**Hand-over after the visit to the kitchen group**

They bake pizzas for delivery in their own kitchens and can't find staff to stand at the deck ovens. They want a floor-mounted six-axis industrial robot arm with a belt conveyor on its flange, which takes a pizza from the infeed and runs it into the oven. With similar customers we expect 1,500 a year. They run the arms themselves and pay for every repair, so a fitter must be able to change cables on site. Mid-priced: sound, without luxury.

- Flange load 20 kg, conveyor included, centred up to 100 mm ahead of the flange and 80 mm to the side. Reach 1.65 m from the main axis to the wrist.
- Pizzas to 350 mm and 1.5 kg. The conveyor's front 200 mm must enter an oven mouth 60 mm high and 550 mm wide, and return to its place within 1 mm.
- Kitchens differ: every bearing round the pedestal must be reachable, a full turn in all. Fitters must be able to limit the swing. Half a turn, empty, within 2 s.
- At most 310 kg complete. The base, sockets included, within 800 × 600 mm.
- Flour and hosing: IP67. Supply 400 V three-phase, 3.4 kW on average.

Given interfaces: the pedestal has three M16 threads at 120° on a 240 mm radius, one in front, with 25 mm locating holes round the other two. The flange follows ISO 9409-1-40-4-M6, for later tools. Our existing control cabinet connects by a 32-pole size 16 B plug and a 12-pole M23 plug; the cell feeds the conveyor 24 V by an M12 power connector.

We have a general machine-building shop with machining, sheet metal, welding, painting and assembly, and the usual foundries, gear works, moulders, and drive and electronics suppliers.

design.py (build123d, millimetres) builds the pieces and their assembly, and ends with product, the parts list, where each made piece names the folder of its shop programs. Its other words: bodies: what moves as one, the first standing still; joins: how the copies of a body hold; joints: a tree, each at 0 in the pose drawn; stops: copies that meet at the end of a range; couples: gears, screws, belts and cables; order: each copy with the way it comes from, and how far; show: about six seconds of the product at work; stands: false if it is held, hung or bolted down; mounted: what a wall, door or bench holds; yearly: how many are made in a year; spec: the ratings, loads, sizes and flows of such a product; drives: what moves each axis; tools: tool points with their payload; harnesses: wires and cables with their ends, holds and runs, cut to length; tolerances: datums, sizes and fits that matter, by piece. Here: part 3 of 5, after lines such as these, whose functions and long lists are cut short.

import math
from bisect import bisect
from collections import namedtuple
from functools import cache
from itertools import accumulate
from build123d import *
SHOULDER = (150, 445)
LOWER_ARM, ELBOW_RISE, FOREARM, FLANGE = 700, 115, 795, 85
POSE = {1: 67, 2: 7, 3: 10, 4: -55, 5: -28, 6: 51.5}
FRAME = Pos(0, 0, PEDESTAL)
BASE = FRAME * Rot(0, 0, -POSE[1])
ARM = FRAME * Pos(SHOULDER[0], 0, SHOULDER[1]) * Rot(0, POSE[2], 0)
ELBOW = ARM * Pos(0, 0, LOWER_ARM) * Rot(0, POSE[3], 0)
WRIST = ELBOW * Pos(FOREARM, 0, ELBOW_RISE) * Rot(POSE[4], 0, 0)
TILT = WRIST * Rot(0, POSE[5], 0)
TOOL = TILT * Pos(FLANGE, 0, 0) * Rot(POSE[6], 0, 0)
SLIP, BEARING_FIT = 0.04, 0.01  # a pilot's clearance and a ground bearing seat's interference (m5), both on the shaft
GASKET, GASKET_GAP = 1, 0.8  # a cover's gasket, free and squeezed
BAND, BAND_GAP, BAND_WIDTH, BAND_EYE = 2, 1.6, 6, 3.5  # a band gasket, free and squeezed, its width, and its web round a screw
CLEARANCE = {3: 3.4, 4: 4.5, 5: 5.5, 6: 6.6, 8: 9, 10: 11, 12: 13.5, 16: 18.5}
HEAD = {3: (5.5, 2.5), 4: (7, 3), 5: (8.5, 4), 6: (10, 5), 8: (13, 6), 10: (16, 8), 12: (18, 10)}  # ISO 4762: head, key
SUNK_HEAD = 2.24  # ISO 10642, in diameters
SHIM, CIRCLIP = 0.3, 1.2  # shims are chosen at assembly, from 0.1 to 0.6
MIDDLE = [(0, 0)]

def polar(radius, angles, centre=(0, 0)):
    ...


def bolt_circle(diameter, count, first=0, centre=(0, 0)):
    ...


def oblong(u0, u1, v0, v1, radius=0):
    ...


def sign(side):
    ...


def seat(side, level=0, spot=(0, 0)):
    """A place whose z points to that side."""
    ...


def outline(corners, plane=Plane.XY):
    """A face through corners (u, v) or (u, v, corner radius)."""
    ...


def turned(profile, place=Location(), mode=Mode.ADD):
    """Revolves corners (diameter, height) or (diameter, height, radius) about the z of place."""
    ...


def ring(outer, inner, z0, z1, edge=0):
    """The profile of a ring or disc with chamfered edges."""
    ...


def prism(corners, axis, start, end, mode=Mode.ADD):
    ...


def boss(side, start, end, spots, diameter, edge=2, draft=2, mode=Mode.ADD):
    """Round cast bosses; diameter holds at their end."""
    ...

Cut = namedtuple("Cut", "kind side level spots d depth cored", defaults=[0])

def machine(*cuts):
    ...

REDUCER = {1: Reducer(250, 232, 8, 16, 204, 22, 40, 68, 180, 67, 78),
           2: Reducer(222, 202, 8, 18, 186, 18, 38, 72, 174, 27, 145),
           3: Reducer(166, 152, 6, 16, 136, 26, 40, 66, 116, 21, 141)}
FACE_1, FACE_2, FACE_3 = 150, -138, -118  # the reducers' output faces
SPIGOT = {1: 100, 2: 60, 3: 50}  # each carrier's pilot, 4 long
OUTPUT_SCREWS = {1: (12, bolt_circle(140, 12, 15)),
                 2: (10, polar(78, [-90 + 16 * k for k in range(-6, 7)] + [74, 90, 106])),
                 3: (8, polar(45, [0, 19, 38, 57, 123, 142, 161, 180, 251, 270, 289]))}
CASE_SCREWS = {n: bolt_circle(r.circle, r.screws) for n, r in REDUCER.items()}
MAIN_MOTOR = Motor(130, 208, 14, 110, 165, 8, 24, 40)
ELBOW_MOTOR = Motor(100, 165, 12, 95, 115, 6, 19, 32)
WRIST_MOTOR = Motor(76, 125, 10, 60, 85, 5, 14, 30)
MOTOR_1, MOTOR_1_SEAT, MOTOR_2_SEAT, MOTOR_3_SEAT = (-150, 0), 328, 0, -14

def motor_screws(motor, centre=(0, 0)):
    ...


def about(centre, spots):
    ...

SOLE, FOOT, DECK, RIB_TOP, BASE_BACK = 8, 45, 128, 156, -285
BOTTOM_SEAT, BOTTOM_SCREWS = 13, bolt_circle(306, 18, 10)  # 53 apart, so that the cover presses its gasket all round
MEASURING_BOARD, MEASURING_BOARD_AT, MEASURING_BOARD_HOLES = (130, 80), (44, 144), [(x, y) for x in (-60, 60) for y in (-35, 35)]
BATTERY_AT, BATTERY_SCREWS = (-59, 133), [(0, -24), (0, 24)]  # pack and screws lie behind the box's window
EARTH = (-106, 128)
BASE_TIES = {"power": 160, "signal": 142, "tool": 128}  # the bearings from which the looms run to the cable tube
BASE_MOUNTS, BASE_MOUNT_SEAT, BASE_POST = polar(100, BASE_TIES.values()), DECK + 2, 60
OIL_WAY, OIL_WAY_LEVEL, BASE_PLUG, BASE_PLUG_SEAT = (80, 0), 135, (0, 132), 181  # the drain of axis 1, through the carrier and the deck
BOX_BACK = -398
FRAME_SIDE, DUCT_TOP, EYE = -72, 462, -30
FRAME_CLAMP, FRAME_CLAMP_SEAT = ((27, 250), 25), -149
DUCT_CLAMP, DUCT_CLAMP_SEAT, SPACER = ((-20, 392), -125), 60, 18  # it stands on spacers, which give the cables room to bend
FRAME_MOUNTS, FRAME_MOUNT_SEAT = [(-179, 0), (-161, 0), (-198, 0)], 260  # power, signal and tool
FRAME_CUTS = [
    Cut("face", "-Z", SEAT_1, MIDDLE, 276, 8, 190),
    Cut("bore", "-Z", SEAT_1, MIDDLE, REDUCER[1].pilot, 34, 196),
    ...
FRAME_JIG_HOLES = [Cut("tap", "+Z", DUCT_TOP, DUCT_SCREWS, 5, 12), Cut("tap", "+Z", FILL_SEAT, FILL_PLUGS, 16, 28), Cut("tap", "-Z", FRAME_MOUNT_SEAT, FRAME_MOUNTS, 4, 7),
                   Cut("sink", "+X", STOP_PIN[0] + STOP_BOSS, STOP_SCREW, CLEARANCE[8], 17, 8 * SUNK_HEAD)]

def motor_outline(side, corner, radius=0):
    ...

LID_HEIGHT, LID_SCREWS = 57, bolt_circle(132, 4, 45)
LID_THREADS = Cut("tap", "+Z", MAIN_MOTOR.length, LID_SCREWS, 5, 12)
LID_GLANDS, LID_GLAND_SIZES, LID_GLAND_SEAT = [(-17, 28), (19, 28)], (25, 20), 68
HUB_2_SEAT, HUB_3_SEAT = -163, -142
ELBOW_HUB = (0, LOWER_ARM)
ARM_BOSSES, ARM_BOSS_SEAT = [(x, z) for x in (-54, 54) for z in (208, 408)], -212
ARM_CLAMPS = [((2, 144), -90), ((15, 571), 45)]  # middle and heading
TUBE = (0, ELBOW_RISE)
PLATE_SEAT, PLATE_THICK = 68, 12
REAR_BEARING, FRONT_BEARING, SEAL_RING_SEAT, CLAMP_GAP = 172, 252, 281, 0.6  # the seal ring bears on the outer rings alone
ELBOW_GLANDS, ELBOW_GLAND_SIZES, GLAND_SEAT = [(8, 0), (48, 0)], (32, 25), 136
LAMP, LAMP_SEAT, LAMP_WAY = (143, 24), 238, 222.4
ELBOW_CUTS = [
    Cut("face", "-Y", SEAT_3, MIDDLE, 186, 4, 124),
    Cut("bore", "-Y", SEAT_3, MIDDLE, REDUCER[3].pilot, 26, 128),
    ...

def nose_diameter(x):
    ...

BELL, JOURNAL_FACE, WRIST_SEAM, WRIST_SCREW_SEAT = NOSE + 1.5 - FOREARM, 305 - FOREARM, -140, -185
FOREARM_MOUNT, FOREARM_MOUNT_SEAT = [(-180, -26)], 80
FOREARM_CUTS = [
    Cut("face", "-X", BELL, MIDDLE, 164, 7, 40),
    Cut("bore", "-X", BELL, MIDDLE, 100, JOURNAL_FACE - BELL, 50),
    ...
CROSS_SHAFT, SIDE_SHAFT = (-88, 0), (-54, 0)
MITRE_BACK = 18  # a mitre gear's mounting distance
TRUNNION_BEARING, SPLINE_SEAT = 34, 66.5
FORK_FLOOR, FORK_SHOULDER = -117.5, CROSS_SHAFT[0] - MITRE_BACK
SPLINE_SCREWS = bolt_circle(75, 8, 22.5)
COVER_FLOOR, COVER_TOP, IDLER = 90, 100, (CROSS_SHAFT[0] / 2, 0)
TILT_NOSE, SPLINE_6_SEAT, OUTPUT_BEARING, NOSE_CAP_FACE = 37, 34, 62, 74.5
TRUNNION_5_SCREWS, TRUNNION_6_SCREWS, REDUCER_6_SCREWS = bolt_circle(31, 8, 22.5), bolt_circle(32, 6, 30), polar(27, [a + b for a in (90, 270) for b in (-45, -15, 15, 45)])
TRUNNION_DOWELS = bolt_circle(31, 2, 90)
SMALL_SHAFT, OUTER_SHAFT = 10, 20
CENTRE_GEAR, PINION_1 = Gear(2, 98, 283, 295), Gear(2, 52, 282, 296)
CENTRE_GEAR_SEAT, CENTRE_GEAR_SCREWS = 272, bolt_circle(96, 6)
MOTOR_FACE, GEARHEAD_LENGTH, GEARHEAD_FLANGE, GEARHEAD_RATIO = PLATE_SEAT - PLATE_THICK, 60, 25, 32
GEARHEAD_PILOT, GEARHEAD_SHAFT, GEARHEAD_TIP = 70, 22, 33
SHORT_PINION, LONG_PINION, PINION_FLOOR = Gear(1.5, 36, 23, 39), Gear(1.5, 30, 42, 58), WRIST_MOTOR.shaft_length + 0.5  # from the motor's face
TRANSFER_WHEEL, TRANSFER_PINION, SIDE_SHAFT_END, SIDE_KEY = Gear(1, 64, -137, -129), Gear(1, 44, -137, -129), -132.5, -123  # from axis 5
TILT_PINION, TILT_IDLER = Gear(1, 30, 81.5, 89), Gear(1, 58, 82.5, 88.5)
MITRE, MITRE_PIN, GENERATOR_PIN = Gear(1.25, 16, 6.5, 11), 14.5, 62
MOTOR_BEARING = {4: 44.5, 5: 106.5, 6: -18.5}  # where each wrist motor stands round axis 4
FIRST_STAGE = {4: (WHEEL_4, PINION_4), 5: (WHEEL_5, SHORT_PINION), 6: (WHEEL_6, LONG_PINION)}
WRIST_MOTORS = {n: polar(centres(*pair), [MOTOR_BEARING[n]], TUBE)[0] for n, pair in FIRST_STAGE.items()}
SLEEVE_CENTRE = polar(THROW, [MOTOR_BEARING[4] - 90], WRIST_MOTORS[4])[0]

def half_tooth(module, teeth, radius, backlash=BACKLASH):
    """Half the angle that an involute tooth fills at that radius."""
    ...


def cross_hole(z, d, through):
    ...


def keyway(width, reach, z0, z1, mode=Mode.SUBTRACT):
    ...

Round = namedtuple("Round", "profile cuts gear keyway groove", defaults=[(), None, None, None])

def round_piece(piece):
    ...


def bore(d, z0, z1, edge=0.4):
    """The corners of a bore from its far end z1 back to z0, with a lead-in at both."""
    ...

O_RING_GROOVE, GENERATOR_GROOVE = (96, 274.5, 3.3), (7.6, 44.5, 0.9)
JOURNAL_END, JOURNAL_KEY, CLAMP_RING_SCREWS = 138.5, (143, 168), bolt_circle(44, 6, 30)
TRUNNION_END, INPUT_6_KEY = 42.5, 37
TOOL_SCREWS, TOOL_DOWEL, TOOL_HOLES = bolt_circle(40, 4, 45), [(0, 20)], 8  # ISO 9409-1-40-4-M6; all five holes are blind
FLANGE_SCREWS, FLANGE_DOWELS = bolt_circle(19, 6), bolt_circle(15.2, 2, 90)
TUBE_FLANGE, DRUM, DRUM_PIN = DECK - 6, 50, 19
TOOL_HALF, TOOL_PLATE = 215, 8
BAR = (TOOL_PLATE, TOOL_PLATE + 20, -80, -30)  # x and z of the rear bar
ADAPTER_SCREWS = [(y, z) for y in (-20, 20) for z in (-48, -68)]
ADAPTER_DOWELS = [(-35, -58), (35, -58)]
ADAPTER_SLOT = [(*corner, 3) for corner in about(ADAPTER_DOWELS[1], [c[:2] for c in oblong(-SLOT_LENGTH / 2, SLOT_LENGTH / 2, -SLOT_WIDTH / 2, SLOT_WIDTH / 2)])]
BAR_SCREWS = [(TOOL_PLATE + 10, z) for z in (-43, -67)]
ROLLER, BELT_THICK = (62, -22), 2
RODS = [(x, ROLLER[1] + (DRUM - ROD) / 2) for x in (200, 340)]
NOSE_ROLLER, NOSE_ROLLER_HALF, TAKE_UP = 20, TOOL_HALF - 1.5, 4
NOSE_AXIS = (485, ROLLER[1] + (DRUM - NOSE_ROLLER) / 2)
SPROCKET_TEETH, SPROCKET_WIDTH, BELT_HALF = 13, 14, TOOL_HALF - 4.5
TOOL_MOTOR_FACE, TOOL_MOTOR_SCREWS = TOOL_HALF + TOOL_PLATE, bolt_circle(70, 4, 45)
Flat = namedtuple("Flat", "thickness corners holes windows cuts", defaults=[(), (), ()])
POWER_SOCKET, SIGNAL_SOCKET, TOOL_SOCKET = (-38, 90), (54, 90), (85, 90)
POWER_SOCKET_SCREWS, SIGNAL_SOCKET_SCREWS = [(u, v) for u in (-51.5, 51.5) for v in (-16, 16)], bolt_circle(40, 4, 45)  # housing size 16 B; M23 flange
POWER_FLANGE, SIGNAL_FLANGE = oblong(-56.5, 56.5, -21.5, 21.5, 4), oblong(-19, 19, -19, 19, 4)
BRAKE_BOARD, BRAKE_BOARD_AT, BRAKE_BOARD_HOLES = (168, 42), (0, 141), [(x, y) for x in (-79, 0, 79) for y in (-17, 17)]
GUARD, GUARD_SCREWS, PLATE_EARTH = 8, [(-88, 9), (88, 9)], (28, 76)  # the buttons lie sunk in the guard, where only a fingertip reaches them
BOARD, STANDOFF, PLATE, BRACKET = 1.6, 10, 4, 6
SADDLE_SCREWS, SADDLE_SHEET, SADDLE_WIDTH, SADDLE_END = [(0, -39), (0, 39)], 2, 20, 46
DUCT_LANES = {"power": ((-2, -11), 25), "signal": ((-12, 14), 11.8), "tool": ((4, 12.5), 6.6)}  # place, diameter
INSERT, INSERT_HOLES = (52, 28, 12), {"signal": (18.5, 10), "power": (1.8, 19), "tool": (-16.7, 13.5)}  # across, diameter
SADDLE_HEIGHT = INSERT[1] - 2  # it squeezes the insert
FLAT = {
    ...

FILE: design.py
    "clamp insert": Flat(INSERT[2], oblong(-INSERT[0] / 2, INSERT[0] / 2, 0, INSERT[1], 2), [([(u, INSERT[1] / 2)], d) for u, d in INSERT_HOLES.values()],
                         [oblong(u - 0.75, u + 0.75, INSERT[1] / 2, INSERT[1]) for u, _ in INSERT_HOLES.values()]),
    "duct grommet": Flat(12, oblong(-29.5, 29.5, -29.5, 29.5, 29.45), [([lane], d) for lane, d in DUCT_LANES.values()],
                         [oblong(*sorted((u, math.copysign(31, u))), v - 0.5, v + 0.5) for (u, v), _ in DUCT_LANES.values()]),  # slit, to go round the looms
    "tool adapter": Flat(TOOL_PLATE, [(-45, -80, 5), (45, -80, 5), (45, -28, 10), (28, 28, 16), (-28, 28, 16), (-45, -28, 10)], [(ADAPTER_SCREWS, CLEARANCE[8])], (),
                         [Cut("drill", "+Z", TOOL_PLATE, TOOL_SCREWS, CLEARANCE[6], 9), Cut("ream", "+Z", TOOL_PLATE, TOOL_DOWEL + ADAPTER_DOWELS[:1], 6, 9),
                          Cut("rim", "+Z", -0.5, ADAPTER_SLOT, 5, TOOL_PLATE + 0.5, 5)]),
    "side rail": Flat(TOOL_PLATE, [(BAR[0], BAR[2], 4), (120, BAR[2], 20), (200, -38, 20), (500, -24, 12), (500, 12, 14), (BAR[0], 12, 4)],
                      [(BAR_SCREWS + RODS, CLEARANCE[8]), ([(270, -10)], 16)],
                      [oblong(NOSE_AXIS[0] - TAKE_UP - 3.3, NOSE_AXIS[0] + TAKE_UP + 3.3, NOSE_AXIS[1] - 3.3, NOSE_AXIS[1] + 3.3, 3.2)],
                      [Cut("ream", "+Z", TOOL_PLATE, [ROLLER], 14, 9), Cut("sink", "+Z", TOOL_PLATE, about(ROLLER, TOOL_MOTOR_SCREWS), CLEARANCE[5], 9, 5 * SUNK_HEAD)]),
    "measuring board": Flat(BOARD, oblong(*(way * size / 2 for size in MEASURING_BOARD for way in (-1, 1))), [(MEASURING_BOARD_HOLES, 3.2)]),
    "brake board": Flat(BOARD, oblong(*(way * size / 2 for size in BRAKE_BOARD for way in (-1, 1))), [(BRAKE_BOARD_HOLES, 3.2)]),
}


def flat_piece(piece):
    with BuildPart() as part:
        with BuildSketch():
            add(outline(piece.corners))
            for window in piece.windows:
                add(outline(window), mode=Mode.SUBTRACT)
            for spots, d in piece.holes:
                with Locations(*spots):
                    Circle(d / 2, mode=Mode.SUBTRACT)
        extrude(amount=piece.thickness, dir=(0, 0, 1))
        if piece.cuts:
            machine(*piece.cuts)
    return part.part


def band_opening(piece):
    """It leaves a band along the edge, and an eye round each screw."""
    spots, d = piece.holes[0]
    with BuildSketch() as sketch:
        add(outline(piece.corners))
        offset(amount=-BAND_WIDTH)
        with Locations(*spots):
            Circle(d / 2 + BAND_EYE, mode=Mode.SUBTRACT)
        offset(amount=-BAND)
        offset(amount=BAND)  # rounds the eyes into the band
    return sketch.face()


def band_gasket(piece):
    with BuildPart() as part:
        add(flat_piece(piece))
        extrude(band_opening(piece), piece.thickness, dir=(0, 0, 1), mode=Mode.SUBTRACT)
    return part.part


def make_bottom_cover():
    return flat_piece(FLAT["bottom cover"])


def make_bottom_gasket():
    return flat_piece(FLAT["bottom gasket"])


def make_box_gasket():
    return band_gasket(FLAT["box gasket"])


def make_plate_gasket():
    return flat_piece(FLAT["plate gasket"])


def make_power_socket_gasket():
    return flat_piece(FLAT["power socket gasket"])


def make_signal_socket_gasket():
    return flat_piece(FLAT["signal socket gasket"])


def make_lid_gasket():
    return flat_piece(FLAT["lid gasket"])


def make_rear_gasket():
    return flat_piece(FLAT["rear gasket"])


def make_side_gasket():
    return band_gasket(FLAT["side gasket"])


def make_gear_cover_gasket():
    return band_gasket(FLAT["gear cover gasket"])


def make_connector_plate():
    return flat_piece(FLAT["connector plate"])


def make_button_guard():
    return flat_piece(FLAT["button guard"])


def make_stop_keeper():
    return flat_piece(FLAT["stop keeper"])


def make_stop_buffer():
    return flat_piece(FLAT["stop buffer"])


def make_tie_bar():
    return flat_piece(FLAT["tie bar"])


def make_clamp_bracket():
    return flat_piece(FLAT["clamp bracket"])


def make_clamp_insert():
    return flat_piece(FLAT["clamp insert"])


def make_duct_grommet():
    return flat_piece(FLAT["duct grommet"])


def make_tool_adapter():
    return flat_piece(FLAT["tool adapter"])


def make_side_rail():
    return flat_piece(FLAT["side rail"])


def make_measuring_board():
    return flat_piece(FLAT["measuring board"])


def make_brake_board():
    return flat_piece(FLAT["brake board"])


def make_clamp_saddle():
    t, half, high = SADDLE_SHEET, INSERT[0] / 2, SADDLE_HEIGHT
    under = [(SADDLE_END, 0), (half, 0, 2 * t), (half, high, t)]
    over = [(half + t, high + t, 2 * t), (half + t, t, t), (SADDLE_END, t)]
    with BuildPart() as part:
        prism(over + under + [(-c[0], *c[1:]) for c in (over + under)[::-1]], "X", -SADDLE_WIDTH / 2, SADDLE_WIDTH / 2)
        machine(Cut("drill", "+Z", t, SADDLE_SCREWS, CLEARANCE[5], t))
    return part.part


# ---------------------------------------------------------------- bought motors
MOTOR_SEAL, MOTOR_SEAL_FLOOR = 8, 1  # the shaft seal's outside over its journal, and the floor of its seat


def spun(*profiles, cuts=()):
    with BuildPart() as part:
        for profile in profiles:
            turned(profile)
        if cuts:
            machine(*cuts)
    return part.part


def motor_bays(motor):
    """Inside a motor: the bore, the rotor's journals, and the levels of the winding, the brake, the rear bearing and the resolver."""
    end = motor.length
    return motor.side - 16, motor.shaft + 6, (18, end - 58), (end - 56, end - 34), (end - 32, end - 22), (end - 21, end - 11)


def motor_sockets(motor):
    return {"power": (-motor.side / 5, 0), "resolver": (motor.side / 5, 0), **({"brake": (-6, 0)} if motor is MAIN_MOTOR else {})}


@cache
def make_motor_housing(motor):
    inside, journal, _, brake, bearing, resolver = motor_bays(motor)
    half = motor.side / 2
    corner = motor.side - (motor.circle - HEAD[motor.screw][0] - 2) / math.sqrt(2)
    with BuildPart() as part:
        prism(oblong(-half - 2, half + 2, -half - 2, half + 2, 9) if motor is MAIN_MOTOR else oblong(-half, half, -half, half, 8), "Z", 0, motor.flange)
        prism(motor_outline(motor.side, corner, 5), "Z", motor.flange, motor.length)
        turned([(0, -3), (motor.pilot - 1, -3), (motor.pilot - SLIP, -2.5), (motor.pilot - SLIP, 0), (0, 0)])
        turned([(0, -3), (journal + MOTOR_SEAL, -3), (journal + MOTOR_SEAL, MOTOR_SEAL_FLOOR), (journal + 1, MOTOR_SEAL_FLOOR),
                (journal + 1, 2), (journal + 20, 2), (journal + 20, 12), (journal + 14, 12), (journal + 14, 16), (inside, 16), (inside, brake[1]),
                (journal + 14, brake[1]), (journal + 14, bearing[0]), (journal + 20, bearing[0]), (journal + 20, bearing[1]), (journal + 14, bearing[1]),
                (journal + 14, resolver[0]), (journal + 24, resolver[0]), (journal + 24, resolver[1]), (0, resolver[1])], mode=Mode.SUBTRACT)
        if motor is MAIN_MOTOR:  # cooling ribs
            with BuildSketch(Plane.XY.offset(motor.flange)):
                with PolarLocations(half, 4):
                    with Locations(*[(0, way * (17 + 7 * k)) for way in (1, -1) for k in range(4)]):
                        Rectangle(7, 3.5)
            extrude(amount=motor.length - motor.flange - 14, mode=Mode.SUBTRACT)
            machine(LID_THREADS)
        machine(Cut("drill", "+Z", motor.flange, motor_screws(motor), CLEARANCE[motor.screw], motor.flange))
        for u, v in motor_sockets(motor).values():
            prism(oblong(u - 6.5, u + 6.5, v - 9, v + 9), "Z", motor.length, motor.length + 2)
    return part.part


@cache
def make_motor_rotor(motor):
    inside, journal, winding, brake, _, resolver = motor_bays(motor)
    tip, shoulder = -motor.shaft_length, -5 if motor is WRIST_MOTOR else -6
    with BuildPart() as part:
        turned([(0, tip), (motor.shaft - 1, tip), (motor.shaft, tip + 0.5), (motor.shaft, shoulder), (journal - SLIP, shoulder), (journal - SLIP, 12.05), (journal + 4, 12.05),
                (journal + 4, winding[0] + 6), (inside * 0.56, winding[0] + 6), (inside * 0.56, winding[1] - 6), (journal + 4, winding[1] - 6), (journal + 4, brake[0] + 4.2),
                (inside - 14, brake[0] + 4.2), (inside - 14, brake[0] + 7.8), (journal + 4, brake[0] + 7.8), (journal + 4, brake[1] + 1.95), (journal - SLIP, brake[1] + 1.95),
                (journal - SLIP, resolver[1] - 1), (0, resolver[1] - 1)])
        keyway(*motor_key(motor), tip + 3, shoulder - 3, Mode.ADD)
        machine(shaft_thread(motor))
    return part.part


def shaft_thread(motor):
    return Cut("tap", "-Z", -motor.shaft_length, MIDDLE, *{24: (10, 22), 19: (6, 16), 14: (5, 12.5)}[motor.shaft])


def motor_key(motor):
    return {24: (8, 15), 19: (6, 12), 14: (5, 9)}[motor.shaft]  # DIN 6885


@cache
def make_motor_winding(motor):
    inside, _, (z0, z1), *_ = motor_bays(motor)
    gap = inside * 0.56 + 1
    return spun([(gap + 4, z0, 2), (inside - 6, z0, 2), (inside - 6, z0 + 6), (inside, z0 + 6), (inside, z1 - 6), (inside - 6, z1 - 6), (inside - 6, z1, 2), (gap + 4, z1, 2),
                 (gap + 4, z1 - 6), (gap, z1 - 6), (gap, z0 + 6), (gap + 4, z0 + 6)])

@cache
def make_motor_brake(motor):
    inside, journal, _, (z0, z1), *_ = motor_bays(motor)
    return spun([(journal + 8, z0), (inside, z0), (inside, z1), (journal + 8, z1), (journal + 8, z0 + 8), (inside - 12, z0 + 8), (inside - 12, z0 + 4), (journal + 8, z0 + 4)])


@cache
def make_motor_resolver(motor):
    _, journal, *_, levels = motor_bays(motor)
    return spun(ring(journal + 24, journal + 1, *levels, 1))


@cache
def make_motor_bearing(motor):
    journal = motor_bays(motor)[1]
    return spun(ring(journal + 20, journal, 0, 10, 0.5))


def make_motor_seal(motor):
    """Its lip looks outward, and keeps the gears' oil from the winding and the dry brake."""
    journal = motor_bays(motor)[1]
    return make_narrow_seal(journal - SLIP, journal + MOTOR_SEAL)


# ---------------------------------------------------------------- bought reducers
SUN_WIDTH, RING_PINS = 16, 24


def reducer_bays(r):
    """Inside a cycloidal reducer: the main bearings' bore and outside, the cranks' radius and diameter, and the levels between which the discs lie."""
    journal = r.pilot - 30
    return journal, journal + 14, (journal + r.hollow) / 4 + 2, journal / 8, r.flange + 8, r.length - 18


def disc_thickness(r):
    *_, low, high = reducer_bays(r)
    return (high - low) / 2


def sun_radius(r):
    return 40 if r is REDUCER[1] else r.hollow / 2 - 0.5


def make_reducer_case(n):
    r = REDUCER[n]
    _, race, _, _, low, high = reducer_bays(r)
    with BuildPart() as part:
        turned([(race, r.flange), (r.outside - 2, r.flange), (r.outside, r.flange + 1), (r.outside, r.seat), (r.pilot - SLIP, r.seat), (r.pilot - SLIP, high + 7),
                (r.pilot - 2, high + 8), (race, high + 8)])
        with BuildSketch(Plane.XY.offset(low)):
            with PolarLocations(race / 2, RING_PINS, 360 / RING_PINS / 2):
                Circle(4)
        extrude(amount=high - low)
        machine(Cut("drill", "+Z", r.seat, CASE_SCREWS[n], CLEARANCE[r.screw], r.seat))
    return part.part


def output_holes(n):
    """In the reducer's own coordinates; a reducer along y sees the arm's z as its -y."""
    size, spots = OUTPUT_SCREWS[n]
    return Cut("tap", "-Z", 0, [(u, v if n == 1 else -v) for u, v in spots], size, {1: 19, 2: 16, 3: 14}[n])


def make_reducer_carrier(n):
    r = REDUCER[n]
    journal, _, cranks, crank, low, high = reducer_bays(r)
    middle = [(2 * sun_radius(r) + 0.06, high + 8), (2 * sun_radius(r) + 0.06, high + 1.9), (r.hollow, high + 1.9)] if n == 1 else [(r.hollow, high + 8)]
    through = r.hollow if n == 1 else 0
    with BuildPart() as part:
        turned([(through, -4), (SPIGOT[n] - 1, -4), (SPIGOT[n] - SLIP, -3.5), (SPIGOT[n] - SLIP, 0), (r.carrier, 0), (r.carrier, r.flange - 0.5), (journal + 2, r.flange - 0.5),
                (journal + 2, r.flange), (journal, r.flange), (journal, low), (through, low)])
        with BuildSketch(Plane.XY.offset(low)):
            with PolarLocations(cranks, 3, 60):
                Circle(crank / 2 + 1)
        extrude(amount=high - low)
        turned([(r.hollow, high), (journal, high), (journal, high + 8), (journal + 3, high + 8), (journal + 3, high + 9), (middle[0][0], high + 9), *middle[1:]])
        machine(output_holes(n), Cut("drill", "+Z", high + 9, bolt_circle(2 * cranks, 3), crank - 4, high + 12 - low))
        if n == 1:
            machine(Cut("drill", "+Z", low, [OIL_WAY], 8, low))
    return part.part


@cache
def make_reducer_disc(n):
    r = REDUCER[n]
    _, race, cranks, crank, *_ = reducer_bays(r)
    lobes = RING_PINS - 1
    wave = [polar(race / 2 - 6.2 + 2 * (0, 1, 0, -1)[k % 4], [90 * k / lobes])[0] for k in range(4 * lobes + 1)]
    with BuildPart() as part:
        with BuildSketch():
            add(Face(Wire([Edge.make_three_point_arc(*wave[k:k + 3]) for k in range(0, 4 * lobes, 2)])))
            Circle(r.hollow / 2 + 1, mode=Mode.SUBTRACT)
            with PolarLocations(cranks, 3):
                Circle(crank / 2, mode=Mode.SUBTRACT)
            with PolarLocations(cranks, 3, 60):
                Circle(crank / 2 + 3, mode=Mode.SUBTRACT)
        extrude(amount=disc_thickness(r) - 0.5)
    return part.part


@cache
def make_reducer_crank(n):
    r = REDUCER[n]
    _, _, cranks, crank, low, high = reducer_bays(r)
    planet = 2 * (cranks - sun_radius(r)) - 0.6
    return spun([(0, low - 3), (crank - 4, low - 3), (crank - 4, low), (crank, low), (crank, high), (crank - 4, high), (crank - 4, high + 10), (planet, high + 10),
                 (planet, r.length), (0, r.length)])


@cache
def make_reducer_bearing(n):
    journal, race, *_ = reducer_bays(REDUCER[n])
    return spun(ring(race, journal + SLIP, 0.02, 7.98, 0.3))


def make_reducer_input(n):
    r = REDUCER[n]
    sun, start = 2 * sun_radius(r), r.length - SUN_WIDTH
    if n == 1:
        top = CENTRE_GEAR_SEAT - FACE_1
        return spun([(68, start), (sun, start), (sun, top - 12), (110 - SLIP, top - 12), (110 - SLIP, top), (68, top)], cuts=[Cut("tap", "+Z", top, CENTRE_GEAR_SCREWS, 5, 12)])
    motor, face = (MAIN_MOTOR, MOTOR_2_SEAT - FACE_2) if n == 2 else (ELBOW_MOTOR, MOTOR_3_SEAT - FACE_3)
    tip, (width, reach) = face - motor.shaft_length, motor_key(motor)
    with BuildPart() as part:
        turned([(0, start), (sun, start), (sun, tip - 4), (motor.shaft + 16, tip - 4), (motor.shaft + 16, face - 6), (motor.shaft, face - 6), (motor.shaft, tip), (0, tip)])
        keyway(width, reach + 0.3, tip, face)
        machine(Cut("drill", "-Z", start, MIDDLE, CLEARANCE[shaft_thread(motor).d], tip - start))
    return part.part


GEARHEAD_SIDE, GEARHEAD_THREAD = 80, Cut("tap", "+Z", GEARHEAD_LENGTH + GEARHEAD_TIP, MIDDLE, 8, 19)


def make_gearhead_case():
    half, nose = GEARHEAD_SIDE / 2, GEARHEAD_LENGTH
    with BuildPart() as part:
        prism(oblong(-half, half, -half, half, 8), "Z", -GEARHEAD_FLANGE, 0)
        turned([(0, 0), (GEARHEAD_PILOT - SLIP / 2, 0), (GEARHEAD_PILOT - SLIP / 2, nose - 1), (GEARHEAD_PILOT - 2, nose), (0, nose)])
        turned([(0, -GEARHEAD_FLANGE), (WRIST_MOTOR.pilot, -GEARHEAD_FLANGE), (WRIST_MOTOR.pilot, -11), (30, -11), (30, 19.9), (60, 19.9), (60, 44.1), (30.05, 44.1), (30.05, nose),
                (0, nose)], mode=Mode.SUBTRACT)
        machine(Cut("drill", "+Z", 0, motor_screws(WRIST_MOTOR), CLEARANCE[5], GEARHEAD_FLANGE))
    return part.part


def make_gearhead_sun():
    (width, reach), mouth, floor = motor_key(WRIST_MOTOR), 5 - GEARHEAD_FLANGE, PINION_FLOOR - GEARHEAD_FLANGE
    with BuildPart() as part:
        turned([(WRIST_MOTOR.shaft, mouth), (24, mouth), (24, 19.95), (10, 19.95), (10, 32), (0, 32), (0, floor), (WRIST_MOTOR.shaft, floor)])
        keyway(width, reach + 0.3, mouth, floor)
    return part.part


def make_gearhead_carrier():
    shoulder, tip, shaft = GEARHEAD_LENGTH + 5, GEARHEAD_LENGTH + GEARHEAD_TIP, GEARHEAD_SHAFT
    with BuildPart() as part:
        turned([(11, 20), (59, 20), (59, 44), (30, 44), (30, shoulder), (shaft, shoulder), (shaft, tip), (0, tip), (0, 33), (11, 33)])
        keyway(6, 13.5, shoulder + 1.5, tip - 1.5, Mode.ADD)  # DIN 6885
        machine(GEARHEAD_THREAD)
    return part.part


def make_circular_spline():
    return spun(ring(85 - SLIP, 63.4, SPLINE_SEAT, SPLINE_SEAT + 10, 0.4), cuts=[Cut("drill", "+Z", SPLINE_SEAT + 10, SPLINE_SCREWS, CLEARANCE[4], 10)])


def make_flexspline():
    foot, top = TRUNNION_END, SPLINE_SEAT + 10
    return spun([(20, foot), (40 - SLIP, foot), (40 - SLIP, foot + 2.5), (62, foot + 2.5), (62, SPLINE_SEAT), (63, SPLINE_SEAT), (63, top), (61, top), (61, foot + 3), (40, foot + 3),
                 (40, foot + 6), (20, foot + 6)], cuts=[Cut("drill", "+Z", foot + 6, TRUNNION_5_SCREWS, CLEARANCE[4], 6), Cut("ream", "+Z", foot + 6, TRUNNION_DOWELS, 4, 6)])


def make_wave_generator():
    return spun([(SMALL_SHAFT, 58), (20, 58), (20, 67), (60.8, 67), (60.8, 76), (SMALL_SHAFT, 76)], cuts=[cross_hole(GENERATOR_PIN, 3, 20)])


SPLINE_6_FACE, CUP_6_FLOOR = SPLINE_6_SEAT + 6.5, OUTPUT_BEARING - 3.5


def make_circular_spline_6():
    return spun(ring(60 - SLIP / 2, 44.4, SPLINE_6_SEAT, SPLINE_6_FACE, 0.3), cuts=[Cut("drill", "+Z", SPLINE_6_FACE, bolt_circle(54, 12, 15), CLEARANCE[3], 7)])


def make_flexspline_6():
    mouth, floor, end = SPLINE_6_SEAT, CUP_6_FLOOR, OUTPUT_BEARING
    return spun([(42.4, mouth), (44, mouth), (44, SPLINE_6_FACE), (43.4, SPLINE_6_FACE), (43.4, floor + 0.5), (27.2, floor + 0.5), (27.2, end), (11, end), (11, floor), (42.4, floor)],
                cuts=[Cut("drill", "+Z", end, FLANGE_SCREWS, CLEARANCE[4], 4), Cut("ream", "+Z", end, FLANGE_DOWELS, 3, 4)])


def make_wave_generator_6():
    start, end = 29.5, GENERATOR_GROOVE[1]
    return round_piece(Round([(8, start), (18, start), (18, SPLINE_6_SEAT), (42.2, SPLINE_6_SEAT + 0.4), (42.2, SPLINE_6_FACE), (18, SPLINE_6_FACE), (18, end), (8, end)], keyway=(3, 5.4)))


def make_mitre_gear():
    """About z, with the apex of its pitch cone at the origin."""
    cone = MITRE.module * MITRE.teeth / math.sqrt(2)
    flank = [(math.tan(math.pi / 4 + math.atan(h * MITRE.module / cone)), half_tooth(MITRE.module, MITRE.teeth * math.sqrt(2), cone + h * MITRE.module, 0.1) * math.sqrt(2))
             for h in (-1.25, -0.6, 0.1, 1)]
    star = [polar(r, [360 * k / MITRE.teeth + way * half])[0] for k in range(MITRE.teeth) for way in (-1, 1) for r, half in flank[::-way]]
    with BuildPart() as part:
        add(Solid.make_loft([Wire.make_polygon([(u * z, v * z, z) for u, v in star]) for z in (5, 20)], ruled=True))
        turned([(SMALL_SHAFT, 7.6), (13, 7.6), (15.4, MITRE.start - 0.1), (24, MITRE.start - 0.1), (24, 8), (17.6, 11.2), (16, 11.2), (16, MITRE_BACK - 0.5), (13.5, MITRE_BACK - 0.5),
                (13.5, MITRE_BACK), (SMALL_SHAFT, MITRE_BACK)], mode=Mode.INTERSECT)
        machine(cross_hole(MITRE_PIN, 3, 16))
    return part.part


# ---------------------------------------------------------------- other bought parts
BEARINGS = {"684": (4, 9, 4), "6900": (10, 22, 6), "6000": (10, 26, 8), "4010": (40, 65, 10), "6804": (20, 32, 7), "6808": (40, 52, 7), "6816": (80, 100, 10), "7013": (65, 100, 18)}
RING_GAP = (0.32, 0.36)  # where a ball bearing's rings part, as shares of the section


@cache
def make_inner_ring(name):
    d, outside, width = BEARINGS[name]
    return spun(ring(d + RING_GAP[0] * (outside - d), d, 0, width))


@cache
def make_outer_ring(name):
    d, outside, width = BEARINGS[name]
    return spun(ring(outside, d + RING_GAP[1] * (outside - d), 0, width, 0.3))


CROSSED_ROLLER_BEARING_D = 40  # bore
CROSSED_ROLLER_BEARING_OD = 65  # outer diameter
CROSSED_ROLLER_BEARING_B = 10  # width
CROSSED_ROLLER_BEARING_PITCH = 52.0  # rollers' circle
CROSSED_ROLLER_BEARING_ROLLER = 3.8  # roller diameter, about
CROSSED_ROLLER_BEARING_SEAM = 65  # diameter at which the split shows


def make_crossed_roller_bearing_outer_ring():
    p, h, c = CROSSED_ROLLER_BEARING_PITCH / 2, CROSSED_ROLLER_BEARING_ROLLER * 0.707, CROSSED_ROLLER_BEARING_B / 2
    with BuildPart() as ring:
        with BuildSketch(Plane.XZ):
            with BuildLine():  # the V is the rollers' track
                Polyline((p + 0.25, 0), (CROSSED_ROLLER_BEARING_OD / 2, 0), (CROSSED_ROLLER_BEARING_OD / 2, CROSSED_ROLLER_BEARING_B), (p + 0.25, CROSSED_ROLLER_BEARING_B), (p + 0.25, c + h), (p + 0.25 + h, c), (p + 0.25, c - h), close=True)
            make_face()
        revolve(axis=Axis.Z)
        chamfer(ring.edges().filter_by(GeomType.CIRCLE).group_by(SortBy.RADIUS)[-1], CROSSED_ROLLER_BEARING_B * 0.05)
        with BuildSketch(Plane.XZ):  # the seam, if this is the split ring
            with Locations((CROSSED_ROLLER_BEARING_SEAM / 2, c)):
                Rectangle(0.8, CROSSED_ROLLER_BEARING_B * 0.04)
        revolve(axis=Axis.Z, mode=Mode.SUBTRACT)
    return ring.part


def make_crossed_roller_bearing_inner_ring():
    p, h, c = CROSSED_ROLLER_BEARING_PITCH / 2, CROSSED_ROLLER_BEARING_ROLLER * 0.707, CROSSED_ROLLER_BEARING_B / 2
    with BuildPart() as ring:
        with BuildSketch(Plane.XZ):
            with BuildLine():
                Polyline((CROSSED_ROLLER_BEARING_D / 2, 0), (p - 0.25, 0), (p - 0.25, c - h), (p, c - h), (p + h, c), (p, c + h), (p - 0.25, c + h), (p - 0.25, CROSSED_ROLLER_BEARING_B), (CROSSED_ROLLER_BEARING_D / 2, CROSSED_ROLLER_BEARING_B), close=True)
            make_face()
        revolve(axis=Axis.Z)
        chamfer(ring.edges().filter_by(GeomType.CIRCLE).group_by(SortBy.RADIUS)[0], CROSSED_ROLLER_BEARING_B * 0.05)
        with BuildSketch(Plane.XZ):  # the seam, if this is the split ring
            with Locations((CROSSED_ROLLER_BEARING_SEAM / 2, c)):
                Rectangle(0.8, CROSSED_ROLLER_BEARING_B * 0.04)
        revolve(axis=Axis.Z, mode=Mode.SUBTRACT)
    return ring.part


NEEDLE_BEARING_BORE = 10  # shaft diameter, inside the needles
NEEDLE_BEARING_OD = 14  # outside diameter, once pressed in
NEEDLE_BEARING_L = 10  # width
NEEDLE_BEARING_NEEDLE = 1.5  # needle diameter
NEEDLE_BEARING_N = 18  # needles
NEEDLE_BEARING_WALL = 0.5  # cup wall


def make_needle_bearing_cup(width=NEEDLE_BEARING_L):
    with BuildPart() as cup:
        Cylinder(NEEDLE_BEARING_OD / 2, width)
        fillet(cup.edges().filter_by(GeomType.CIRCLE), 0.8 * NEEDLE_BEARING_WALL)  # drawn and rolled over
        Cylinder(NEEDLE_BEARING_OD / 2 - NEEDLE_BEARING_WALL, width - 2 * NEEDLE_BEARING_WALL, mode=Mode.SUBTRACT)
        Cylinder(NEEDLE_BEARING_BORE / 2 + 0.2 * NEEDLE_BEARING_NEEDLE, width, mode=Mode.SUBTRACT)  # the lips keep the cage in
    return Pos(0, 0, width / 2) * cup.part


def make_needle_bearing_needles():
    middle, room = (NEEDLE_BEARING_BORE + NEEDLE_BEARING_NEEDLE) / 2, NEEDLE_BEARING_L - 2 * NEEDLE_BEARING_WALL
    with BuildPart() as needles:
        Cylinder(middle + 0.25 * NEEDLE_BEARING_NEEDLE, room - 0.2)  # the cage
        Cylinder(middle - 0.2 * NEEDLE_BEARING_NEEDLE, room, mode=Mode.SUBTRACT)
        with PolarLocations(middle, NEEDLE_BEARING_N):
            Cylinder(NEEDLE_BEARING_NEEDLE / 2 - 0.01, room - 0.4 * NEEDLE_BEARING_NEEDLE - 0.6)
    return Pos(0, 0, NEEDLE_BEARING_L / 2) * needles.part


def make_lip_seal(shaft, outside, width=8):
    return spun([(shaft + 3, 0), (outside - 1, 0), (outside, 0.8), (outside, width), (outside - 4, width), (outside - 4, 2.2), (shaft + 5, 2.2), (shaft + 5, width - 0.5),
                 (shaft + 3, width - 0.5), (shaft, 5.8), (shaft + 3, 2.2)])


@cache
def make_narrow_seal(shaft, outside, width=4):
    wall = (outside - shaft) / 5
    return spun([(shaft + wall, 0), (outside - 0.6, 0), (outside, 0.5), (outside, width), (outside - 1.3 * wall, width), (outside - 1.3 * wall, 1.2), (shaft + 2 * wall, 1.2),
                 (shaft + wall, width - 0.4), (shaft, width - 0.8)])


def make_o_ring(inside, cord):
    with BuildPart() as part:
        Torus((inside + cord) / 2, cord / 2)
    return part.part


@cache
def make_circlip(groove, width, lug, thickness, gap):
    """As it lies in its groove; width and lug count outward, so they are negative in a bore."""
    eye, side = abs(lug) * 0.42, gap / 2 + abs(lug) * 0.45
    with BuildSketch() as lugs:
        Circle(groove / 2 + max(lug, 0))
        Circle(groove / 2 + min(lug, 0), mode=Mode.SUBTRACT)
        Rectangle(4 * side - gap, groove * 2, align=(Align.CENTER, Align.MAX), mode=Mode.INTERSECT)
    with BuildPart() as part:
        with BuildSketch():
            Circle(groove / 2 + max(width, 0))
            Circle(groove / 2 + min(width, 0), mode=Mode.SUBTRACT)
            add(lugs.sketch)
            Rectangle(gap, groove * 2, align=(Align.CENTER, Align.MAX), mode=Mode.SUBTRACT)
            with Locations(*[(way * side, -math.sqrt(((groove + lug) / 2) ** 2 - side ** 2)) for way in (1, -1)]):
                Circle(eye / 2, mode=Mode.SUBTRACT)
        extrude(amount=thickness)
    return part.part


def hexagon(flats):
    return bolt_circle(flats / math.cos(math.pi / 6), 6)


@cache
def make_cap_screw(size, length):
    head, key = HEAD[size]
    with BuildPart() as part:
        turned([(0, -length), (size - 1.2, -length), (size, 0.6 - length), (size, 0), (head, 0), (head, 0.9 * size), (0.9 * head, size), (0, size)])
        prism(hexagon(key), "Z", 0.45 * size, size, Mode.SUBTRACT)
    return part.part


def make_sunk_screw(size, length):
    head = size * SUNK_HEAD
    with BuildPart() as part:
        turned([(0, -length), (size - 1.2, -length), (size, 0.6 - length), (size, (size - head) / 2), (head, 0), (0, 0)])
        prism(hexagon(0.6 * size), "Z", -0.4 * size, 0, Mode.SUBTRACT)
    return part.part


def make_foot_bolt():
    with BuildPart() as part:
        prism(hexagon(24), "Z", 0, 10)
        turned([(0, 0), (24, 0), (28, 1.6), (28, 8.4), (24, 10), (0, 10)], mode=Mode.INTERSECT)
        turned([(0, -70), (14.8, -70), (16, -69.4), (16, 0), (0, 0)])
    return part.part


def make_set_screw():
    with BuildPart() as part:
        turned([(0, -5), (3.1, -5), (4, -4.5), (4, 0), (0, 0)])
        prism(hexagon(2), "Z", -2, 0, Mode.SUBTRACT)
    return part.part


def make_washer(outside, inside, thickness, edge=0):
    return spun(ring(outside, inside, 0, thickness, edge))


@cache
def make_spring_pin(d, length):
    with BuildPart() as part:
        turned(ring(d, 0.6 * d, -length / 2, length / 2, 0.2))
        keyway(0.4, d, -length, length)
    return part.part


def make_dowel(d=6, length=16):
    return spun(ring(d, 0, 0, length, d / 12))


def make_key(width, height, length):
    with BuildPart() as part:
        with BuildSketch(Plane.YZ):
            SlotOverall(length, width, rotation=90)
        extrude(amount=height)
    return part.part


def make_oil_plug():
    with BuildPart() as part:
        turned([(0, -12), (14.5, -12), (16, -11), (16, 0), (21, 0), (21, 2.5), (20, 3), (0, 3)])
        prism(hexagon(8), "Z", -4.5, 3, Mode.SUBTRACT)
    return part.part


def make_taper_plug():
    with BuildPart() as part:
        turned(ring(16, 0, -8, 0, 0.7))
        prism(hexagon(8), "Z", -4, 0, Mode.SUBTRACT)
    return part.part


@cache
def make_standoff(size, flats, length, stud):
    with BuildPart() as part:
        prism(hexagon(flats), "Z", 0, length)
        turned(ring(size, 0, -stud, 0))
        machine(Cut("drill", "+Z", length, MIDDLE, size, 0.7 * length))
    return part.part


GLAND_HEIGHT = 24


@cache
def make_gland(cable, size):
    with BuildPart() as part:
        prism(hexagon(size + 4), "Z", 0, 6)
        prism(hexagon(size + 4), "Z", 9, 18)
        turned([(0, -7), (size, -7), (size, 18), (size + 3, 18), (size + 3, GLAND_HEIGHT, 4), (0, GLAND_HEIGHT)])
        turned(ring(cable, 0, -7, GLAND_HEIGHT), mode=Mode.SUBTRACT)
    return part.part


MOUNT_HEIGHT, MOUNT_FLOOR, CONDUIT = 10, 2, 14
NOSE_TIE, NOSE_TIE_WIDTH, NOSE_TIE_THICK = 278, 4.8, 1.3
NOSE_TIE_EYE = nose_diameter(NOSE_TIE) / 2 + NOSE_TIE_THICK + CONDUIT / 2 + 0.2


def make_tie_mount():
    with BuildPart() as part:
        prism(oblong(-11, 11, -7, 7, 2), "Z", 0, MOUNT_HEIGHT)
        prism(oblong(-3, 3, 6.2, 8.4), "Y", -7, 7, Mode.SUBTRACT)
        machine(Cut("pocket", "+Z", MOUNT_HEIGHT, MIDDLE, 8, MOUNT_HEIGHT - MOUNT_FLOOR), Cut("drill", "+Z", MOUNT_FLOOR, MIDDLE, CLEARANCE[4], MOUNT_FLOOR))
    return part.part


def make_nose_tie():
    levels = (NOSE_TIE, NOSE_TIE + NOSE_TIE_WIDTH)
    with BuildPart() as part:
        turned([(nose_diameter(x) + 2 * NOSE_TIE_THICK, x) for x in levels] + [(nose_diameter(x) - 0.1, x) for x in levels[::-1]])  # pulled tight
        turned(ring(CONDUIT + 2 * NOSE_TIE_THICK, CONDUIT, *levels), Pos(NOSE_TIE_EYE, 0))
    return part.part


def make_lamp_base():
    return spun([(0, -10), (8, -10), (8, 0), (28, 0), (28, 38), (0, 38)])


def make_lamp_ring():
    return spun(ring(29, 0, 38, 45, 1))


def make_lamp_lens():
    return spun([(0, 45), (21, 45), (20, 57, 8), (0, 57)])


def make_power_socket():
    with BuildPart() as part:
        prism(POWER_FLANGE, "Z", 0, 4)
        prism(oblong(-41, 41, -21, 21, 4), "Z", 4, 28)
        prism(oblong(-37, 37, -17, 17, 2), "Z", 12, 28, Mode.SUBTRACT)
        prism(oblong(-38, 38, -17, 17, 2), "Z", -18, 0)
        machine(Cut("drill", "+Z", 4, POWER_SOCKET_SCREWS, CLEARANCE[4], 4))
    return part.part


def make_signal_socket():
    with BuildPart() as part:
        prism(SIGNAL_FLANGE, "Z", 0, 4)
        turned([(0, -14), (22, -14), (22, 4), (23, 4), (23, 24), (19, 24), (19, 10), (0, 10)])
        machine(Cut("drill", "+Z", 4, SIGNAL_SOCKET_SCREWS, CLEARANCE[4], 4))
    return part.part


def make_tool_socket():
    with BuildPart() as part:
        prism(hexagon(18), "Z", 0, 4)
        turned([(0, -8), (16, -8), (16, 4), (12, 4), (12, 17), (10, 17), (10, 7), (0, 7)])
    return part.part


def make_button_boot():
    return spun([(9, -PLATE - 1), (15, -PLATE - 1), (15, -PLATE), (12, -PLATE), (12, 0), (16, 0), (14, 3, 1.5), (0, 3.5), (0, -PLATE - 4.7), (5, -PLATE - 4.7), (5, 2), (9, 2)])


def make_battery():
    with BuildPart() as part:
        prism(oblong(-8, 8, -30, 30, 3), "Z", 0, 3)
        prism(oblong(-32, 32, -18, 18, 4), "Z", 0, 36)
        machine(Cut("drill", "+Z", 3, BATTERY_SCREWS, CLEARANCE[3], 3))
    return part.part


def make_flanged_bush():
    return spun([(12.06, -TOOL_PLATE), (14, -TOOL_PLATE), (14, 0), (20, 0), (20, 1), (12.06, 1)])


def make_sprocket():
    with BuildPart() as part:
        turned([(DRUM, 0), (DRUM, SPROCKET_WIDTH), (24, SPROCKET_WIDTH), (24, 24), *bore(12.05, 0, 24)])
        with BuildSketch(Plane.XY.offset(SPROCKET_WIDTH / 2)):
            with PolarLocations(DRUM / 2 + 0.5, SPROCKET_TEETH, -90):
                Trapezoid(6.4, BELT_THICK + 1, 65, rotation=-90)
        extrude(amount=2, both=True)
        machine(cross_hole(DRUM_PIN, 4, 24))
    return part.part


def make_mesh_belt():
    slope = math.degrees(2 * math.atan2(NOSE_AXIS[1] - ROLLER[1], NOSE_AXIS[0] - ROLLER[0]))
    with BuildPart() as part:
        with BuildSketch(Plane.XZ):
            for grown, mode in ((BELT_THICK, Mode.ADD), (0, Mode.SUBTRACT)):
                rear, front = polar(DRUM / 2 + grown, (90, 180, 270 + slope), ROLLER), polar(NOSE_ROLLER / 2 + grown, (slope - 90, 0, 90), NOSE_AXIS)
                with BuildLine():
                    ThreePointArc(*rear)
                    Line(rear[2], front[0])
                    ThreePointArc(*front)
                    Line(front[2], rear[0])
                make_face(mode=mode)
        extrude(amount=BELT_HALF, both=True)
        step, pitch = 360 / SPROCKET_TEETH, math.pi * (DRUM + BELT_THICK) / SPROCKET_TEETH
        rows = [(0, k * pitch) for k in range(1, 34)] + [(k * step, 0) for k in range(7)] + [(180 + slope, ((180 + slope) / step - k) * pitch) for k in range(7, 40)]
        with Locations(*[Pos(ROLLER[0], 0, ROLLER[1]) * Rot(0, -angle, 0) * Pos(along, 0, DRUM / 2) for angle, along in rows]):  # the mesh
            with GridLocations(0, 70, 1, 6):
                Box(7, 64, 3 * BELT_THICK, mode=Mode.SUBTRACT)
    return part.part


TOOL_MOTOR_SOCKET = (0, -39, 150)


def make_tool_motor():
    with BuildPart() as part:
        prism(oblong(-30, 30, -30, 30, 4), "Z", 0, 52)
        turned(ring(52, 0, 52, 64))
        prism(motor_outline(58, 6), "Z", 64, 176)
        prism(oblong(-26, 26, 20, 58, 3), "Z", 100, 174)
        turned(ring(12, 0, TOOL_MOTOR_SOCKET[1], 0), seat("+Y", 0, TOOL_MOTOR_SOCKET[::2]))
        boss("+Y", 58, 72, [(-11, 118), (11, 126), (0, 156)], 12, 1, 0)  # the drive's spare sockets, capped
        with BuildSketch(Plane.XY.offset(171)):  # cooling fins
            with Locations((0, 14)):
                with GridLocations(0, 7, 1, 12):
                    Rectangle(60, 3.5)
        extrude(amount=5, mode=Mode.SUBTRACT)
        turned([(0, 0), (22.05, 0), (22.05, 29.95), (44, 29.95), (44, 46.05), (0, 46.05)], mode=Mode.SUBTRACT)
        machine(Cut("tap", "-Z", 0, TOOL_MOTOR_SCREWS, 5, 10))
    return part.part


def make_tool_motor_output():
    with BuildPart() as socket:
        turned(ring(12.02, 0, 0, 25))
        prism(oblong(5.01, 7, -6, 6), "Z", 0, 25, Mode.SUBTRACT)
    with BuildPart() as part:
        turned([(0, 3), (22, 3), (22, 30), (43, 30), (43, 46), (0, 46)])
        add(socket.part, mode=Mode.SUBTRACT)
    return part.part


# ---------------------------------------------------------------- places
def spin(angle):
    return Rot(0, 0, angle)


def up(height):
    return Pos(0, 0, height)


def meshed(gear, angle, mate, bearing):
    """The angle at which mate, standing toward bearing, meshes with gear at that angle."""
    return bearing + 180 + 180 / mate.teeth - (angle - bearing) * gear.teeth / mate.teeth


def pinned(place, z):
    return place * seat("+Y", 0, (0, z))


def clamp_place(link, level, clamp, side="-Y"):
    return link * seat(side, level, clamp[0]) * spin(-sign(side) * clamp[1])


REDUCER_AT = {1: FRAME * up(FACE_1), 2: FRAME * seat("+Y", FACE_2, SHOULDER), 3: ELBOW * seat("+Y", FACE_3)}
CARRIER_AT = {1: BASE * up(FACE_1), 2: ARM * seat("+Y", FACE_2), 3: ARM * seat("+Y", FACE_3, ELBOW_HUB)}
NOSE_AT = ELBOW * seat("+X", 0, TUBE)
JOURNAL_AT = NOSE_AT * spin(POSE[4])
BEND_AT, CAP_AT = WRIST * seat("+Y"), WRIST * seat("-Y")
TRUNNION_AT, CROSS_AT, NOSE_6_AT = TILT * seat("+Y"), TILT * seat("-Y"), TILT * seat("+X")
FLANGE_AT = NOSE_6_AT * spin(POSE[6])

HALF_MITRE = 180 / MITRE.teeth
IDLER_TURN = meshed(TILT_PINION, HALF_MITRE, TILT_IDLER, 0)
SIDE_TURN = -POSE[5] - HALF_MITRE
OUTER_TURN = meshed(TRANSFER_PINION, SIDE_TURN, TRANSFER_WHEEL, 0)
TILT_DRIVE_AT = WRIST * seat("+Y", 0, CROSS_SHAFT) * spin(HALF_MITRE)
IDLER_AT = WRIST * seat("+Y", 0, IDLER) * spin(IDLER_TURN)
INPUT_5_AT = BEND_AT * spin(meshed(TILT_IDLER, IDLER_TURN, TILT_PINION, 0))
INPUT_6_AT = NOSE_6_AT * spin(HALF_MITRE)
INNER_MITRE_AT = WRIST * seat("-X", CROSS_SHAFT[0])
SIDE_AT = WRIST * seat("+X", 0, SIDE_SHAFT) * spin(SIDE_TURN)
OUTER_AT = JOURNAL_AT * spin(OUTER_TURN)
REVERSED = Rot(0, 180, 0)

PINION_1_AT = FRAME * Pos(*MOTOR_1) * spin(meshed(CENTRE_GEAR, 0, PINION_1, 180))
PINION_AT = {n: ELBOW * seat("+X", MOTOR_FACE, WRIST_MOTORS[n]) * spin(meshed(wheel, POSE[4] + OUTER_TURN * (n == 6), pinion, MOTOR_BEARING[n]))
             for n, (wheel, pinion) in FIRST_STAGE.items()}
PINION_WASHER_AT = {n: place * up(GEARHEAD_LENGTH + GEARHEAD_TIP + 0.5 if n == 4 else PINION_FLOOR) for n, place in PINION_AT.items()}
SLEEVE_AT = ELBOW * seat("+X", MOTOR_FACE, SLEEVE_CENTRE) * spin(MOTOR_BEARING[4] + 90)
MOTOR_OF = {1: MAIN_MOTOR, 2: MAIN_MOTOR, 3: ELBOW_MOTOR, 4: WRIST_MOTOR, 5: WRIST_MOTOR, 6: WRIST_MOTOR}
MOTOR_AT = {1: FRAME * seat("+Z", MOTOR_1_SEAT, MOTOR_1), 2: FRAME * seat("+Y", MOTOR_2_SEAT, SHOULDER) * spin(90), 3: ELBOW * seat("+Y", MOTOR_3_SEAT),
            **{n: ELBOW * seat("-X", MOTOR_FACE - GEARHEAD_FLANGE * (n == 4), WRIST_MOTORS[n]) for n in (4, 5, 6)}}
ROTOR_AT = {1: PINION_1_AT * up(MOTOR_1_SEAT), 2: MOTOR_AT[2], 3: MOTOR_AT[3], **{n: PINION_AT[n] * REVERSED * spin(180) * up(GEARHEAD_FLANGE * (n == 4)) for n in (4, 5, 6)}}
LID_AT = {n: MOTOR_AT[n] * up(MAIN_MOTOR.length + GASKET_GAP) for n in (1, 2)}

BOX_AT = BASE * Pos(-BAND_GAP, 0, 0)
PLATE_AT = BOX_AT * seat("+X", BOX_BACK - GASKET_GAP - PLATE)  # z points into the base
BOTTOM_AT = BASE * up(BOTTOM_SEAT - GASKET_GAP - FLAT["bottom cover"].thickness)
REAR_COVER_AT, SIDE_COVERS_AT = ELBOW * Pos(-GASKET_GAP, 0, 0), ELBOW * Pos(0, BAND_GAP, 0)
SQUEEZED, BAND_SQUEEZED = up((GASKET_GAP - GASKET) / 2), up((BAND_GAP - BAND) / 2)
POWER_SOCKET_AT, SIGNAL_SOCKET_AT = (PLATE_AT * Pos(*spot, -GASKET_GAP) * REVERSED for spot in (POWER_SOCKET, SIGNAL_SOCKET))
TOOL_SOCKET_AT = PLATE_AT * Pos(*TOOL_SOCKET) * REVERSED * spin(90)
BRAKE_BOARD_PLACE = PLATE_AT * Pos(*BRAKE_BOARD_AT, PLATE + STANDOFF)
MEASURING_BOARD_PLACE = BASE * seat("-X", BASE_BACK - STANDOFF, MEASURING_BOARD_AT) * spin(180)
BATTERY_PLACE = BASE * seat("-X", BASE_BACK, BATTERY_AT)
GUARD_AT, TIE_BAR_AT = PLATE_AT * Pos(*BRAKE_BOARD_AT, -GUARD), FRAME * up(DUCT_TOP) * spin(-45)
RING_TERMINAL, LOCK_WASHER = 0.8, 0.6
EARTH_AT = [BASE * seat("-X", BASE_BACK, EARTH), PLATE_AT * Pos(*PLATE_EARTH, PLATE)]  # both faces are left bare
CLAMP_AT = [clamp_place(FRAME, FRAME_CLAMP_SEAT, FRAME_CLAMP), *[clamp_place(ARM, ARM_BOSS_SEAT, clamp) for clamp in ARM_CLAMPS],
            clamp_place(FRAME, DUCT_CLAMP_SEAT + SPACER, DUCT_CLAMP, "+Y")]
CLAMP_BODIES = ("frame", "lower arm", "lower arm", "frame")
MOUNTS = [*[("frame", FRAME * seat("-Z", FRAME_MOUNT_SEAT, spot) * spin(90)) for spot in FRAME_MOUNTS], ("forearm", WRIST * seat("+Y", FOREARM_MOUNT_SEAT, FOREARM_MOUNT[0])),
          *[("base", BASE * seat("-Z", BASE_MOUNT_SEAT - BASE_POST, spot) * spin(180 - angle)) for spot, angle in zip(BASE_MOUNTS, BASE_TIES.values())]]
LID_GLAND_AT = [{n: place * seat("+Y", LID_GLAND_SEAT, spot) for n, place in LID_AT.items()} for spot in LID_GLANDS]
ELBOW_GLAND_AT = [ELBOW * seat("+X", GLAND_SEAT, spot) for spot in ELBOW_GLANDS]
NOSE_TIE_AT = NOSE_AT * spin(225)
LAMP_AT = ELBOW * seat("+Z", LAMP_SEAT, LAMP)
BELT_SHAFT_AT = TOOL * seat("+Y", 0, ROLLER)
NOSE_ROLLER_AT = TOOL * seat("+Y", 0, NOSE_AXIS)
TOOL_MOTOR_AT = BELT_SHAFT_AT * up(TOOL_MOTOR_FACE)

# Each bearing: its place, what its inner ring sits on and what its outer ring sits in
BEARING_SEATS = {
    "684": [(NOSE_6_AT * up(OUTPUT_BEARING), "Flange input shaft-1", "Tool flange-1")],
    "6900": [(TILT_DRIVE_AT * up(COVER_FLOOR), "Tilt drive shaft-1", "Wrist cover-1"),
             (IDLER_AT * up(TILT_IDLER.start), "Idler pin-1", "Tilt idler-1"),
             (BEND_AT * up(COVER_FLOOR), "Tilt input shaft-1", "Wrist cover-1"),
             (BEND_AT * up(TRUNNION_END - 6), "Tilt input shaft-1", "Drive trunnion-1"),
             (SIDE_AT * up(-33), None, "Wrist fork-1"),
             (CROSS_AT * up(72), "Cross shaft-1", "Wrist cap-1"),
             (CROSS_AT * up(MITRE_BACK), "Cross shaft-1", "Hollow trunnion-1")],
    "6000": [(INNER_MITRE_AT * up(MITRE_BACK), "Inner shaft-1", "Wrist fork-1"),
             (SIDE_AT * REVERSED * up(-FORK_SHOULDER), "Side shaft-1", "Wrist fork-1"),
             (NOSE_6_AT * up(MITRE_BACK), "Flange input shaft-1", "Tilt housing-1"),
             (TILT_DRIVE_AT * up(MITRE_BACK), "Tilt drive shaft-1", "Wrist fork-1")],
    "4010": [(NOSE_6_AT * up(OUTPUT_BEARING), "Tool flange-1", "Nose housing-1")],
    "6804": [(JOURNAL_AT * up(JOURNAL_END), "Outer shaft-1", "Journal-1"), (JOURNAL_AT * up(FOREARM + WRIST_SEAM - 8), None, "Forearm-1"),
             (JOURNAL_AT * up(PLATE_SEAT - 7), "Axis 5 wheel-1", "Motor plate-1")],
    "6808": [(BEND_AT * up(TRUNNION_BEARING), "Drive trunnion-1", "Wrist fork-1"), (CAP_AT * up(TRUNNION_BEARING), "Hollow trunnion-1", "Wrist fork-1")],
    "6816": [(FRAME * up(298), "Centre gear-1", "Frame-1")],
    "7013": [(NOSE_AT * up(x), "Journal-1", "Elbow housing-1") for x in (REAR_BEARING, FRONT_BEARING)],
}
# Shims set the mitre gears' mesh and take out the shafts' end play: three lie under circlips, one under the tilt drive's bearing, three behind bearings 6900
CIRCLIP_AT = [place * up(BEARINGS["6000"][2] + SHIM) for place, _, _ in BEARING_SEATS["6000"][:3]]
MESH_SHIM_AT = [place * up(-SHIM) for place in (*CIRCLIP_AT, BEARING_SEATS["6000"][3][0])]
END_SHIM_AT = [BEARING_SEATS["6900"][k][0] * up(BEARINGS["6900"][2]) for k in (0, 2, 5)]
# Each mitre gear: its place and its shaft
MITRES = [(INNER_MITRE_AT, "Inner shaft-1"), (TILT_DRIVE_AT, "Tilt drive shaft-1"), (SIDE_AT * REVERSED, "Side shaft-1"),
          (CROSS_AT * up(-SIDE_SHAFT[0]), "Cross shaft-1"), (CROSS_AT, "Cross shaft-1"), (INPUT_6_AT, "Flange input shaft-1")]
OIL_PLUGS = [(body, link * seat(c.side, c.level, spot))
             for body, link, cuts in (("frame", FRAME, FRAME_CUTS + FRAME_JIG_HOLES), ("elbow", ELBOW, ELBOW_CUTS), ("forearm", WRIST, FOREARM_CUTS))
             for c in cuts if (c.kind, c.d) == ("tap", 16) for spot in c.spots]

# ISO 4762 screws, class 12.9, on the conveyor A2-70. Those that bond to earth have serrated washers; the others, and all studs, go in with threadlocker,
# which also seals the holes that go through. The plate's earth screw is sealed so too, as its terminal bonds on the bare face.
# Size, length, and each set's body, the face under its heads, and its holes
SCREWS = {
    "Axis 1 carrier screw": (12, 40, [("base", BASE, "-Z", DECK, OUTPUT_SCREWS[1][1])]),
    "Axis 1 case screw": (8, 35, [("frame", REDUCER_AT[1], "-Z", REDUCER[1].flange, CASE_SCREWS[1])]),
    "Axis 2 case screw": (8, 35, [("frame", REDUCER_AT[2], "-Z", REDUCER[2].flange, CASE_SCREWS[2])]),
    "Axis 3 case screw": (6, 30, [("elbow", REDUCER_AT[3], "-Z", REDUCER[3].flange, CASE_SCREWS[3])]),
    "Axis 2 hub screw": (10, 40, [("lower arm", ARM, "-Y", HUB_2_SEAT, OUTPUT_SCREWS[2][1])]),
    "Axis 3 hub screw": (8, 35, [("lower arm", ARM, "-Y", HUB_3_SEAT, about(ELBOW_HUB, OUTPUT_SCREWS[3][1]))]),
    "Centre gear screw": (5, 25, [("centre gear", FRAME, "+Z", CENTRE_GEAR.end - 6, CENTRE_GEAR_SCREWS)]),
    "Pinion screw": (10, 20, [("rotor 1", FRAME, "-Z", 285, [MOTOR_1])]),
    "Axis 4 pinion screw": (8, 16, [("pinion 4", PINION_WASHER_AT[4], "+Z", 1.5, MIDDLE)]),
    "Wrist pinion screw": (5, 12, [(f"rotor {n}", PINION_WASHER_AT[n], "+Z", 1.5, MIDDLE) for n in (5, 6)]),
    "Side shaft screw": (4, 8, [("side shaft", SIDE_AT, "-Z", SIDE_SHAFT_END - 1.5, MIDDLE)]),
    "Axis 2 input screw": (10, 60, [("rotor 2", REDUCER_AT[2], "-Z", REDUCER[2].length - SUN_WIDTH, MIDDLE)]),
    "Axis 3 input screw": (6, 35, [("rotor 3", REDUCER_AT[3], "-Z", REDUCER[3].length - SUN_WIDTH, MIDDLE)]),
    "Main motor screw": (8, 30, [("frame", MOTOR_AT[n], "+Z", MAIN_MOTOR.flange, motor_screws(MAIN_MOTOR)) for n in (1, 2)]),
    "Lid screw": (5, 60, [("frame", LID_AT[n], "+Z", LID_HEIGHT - 7, LID_SCREWS) for n in (1, 2)]),
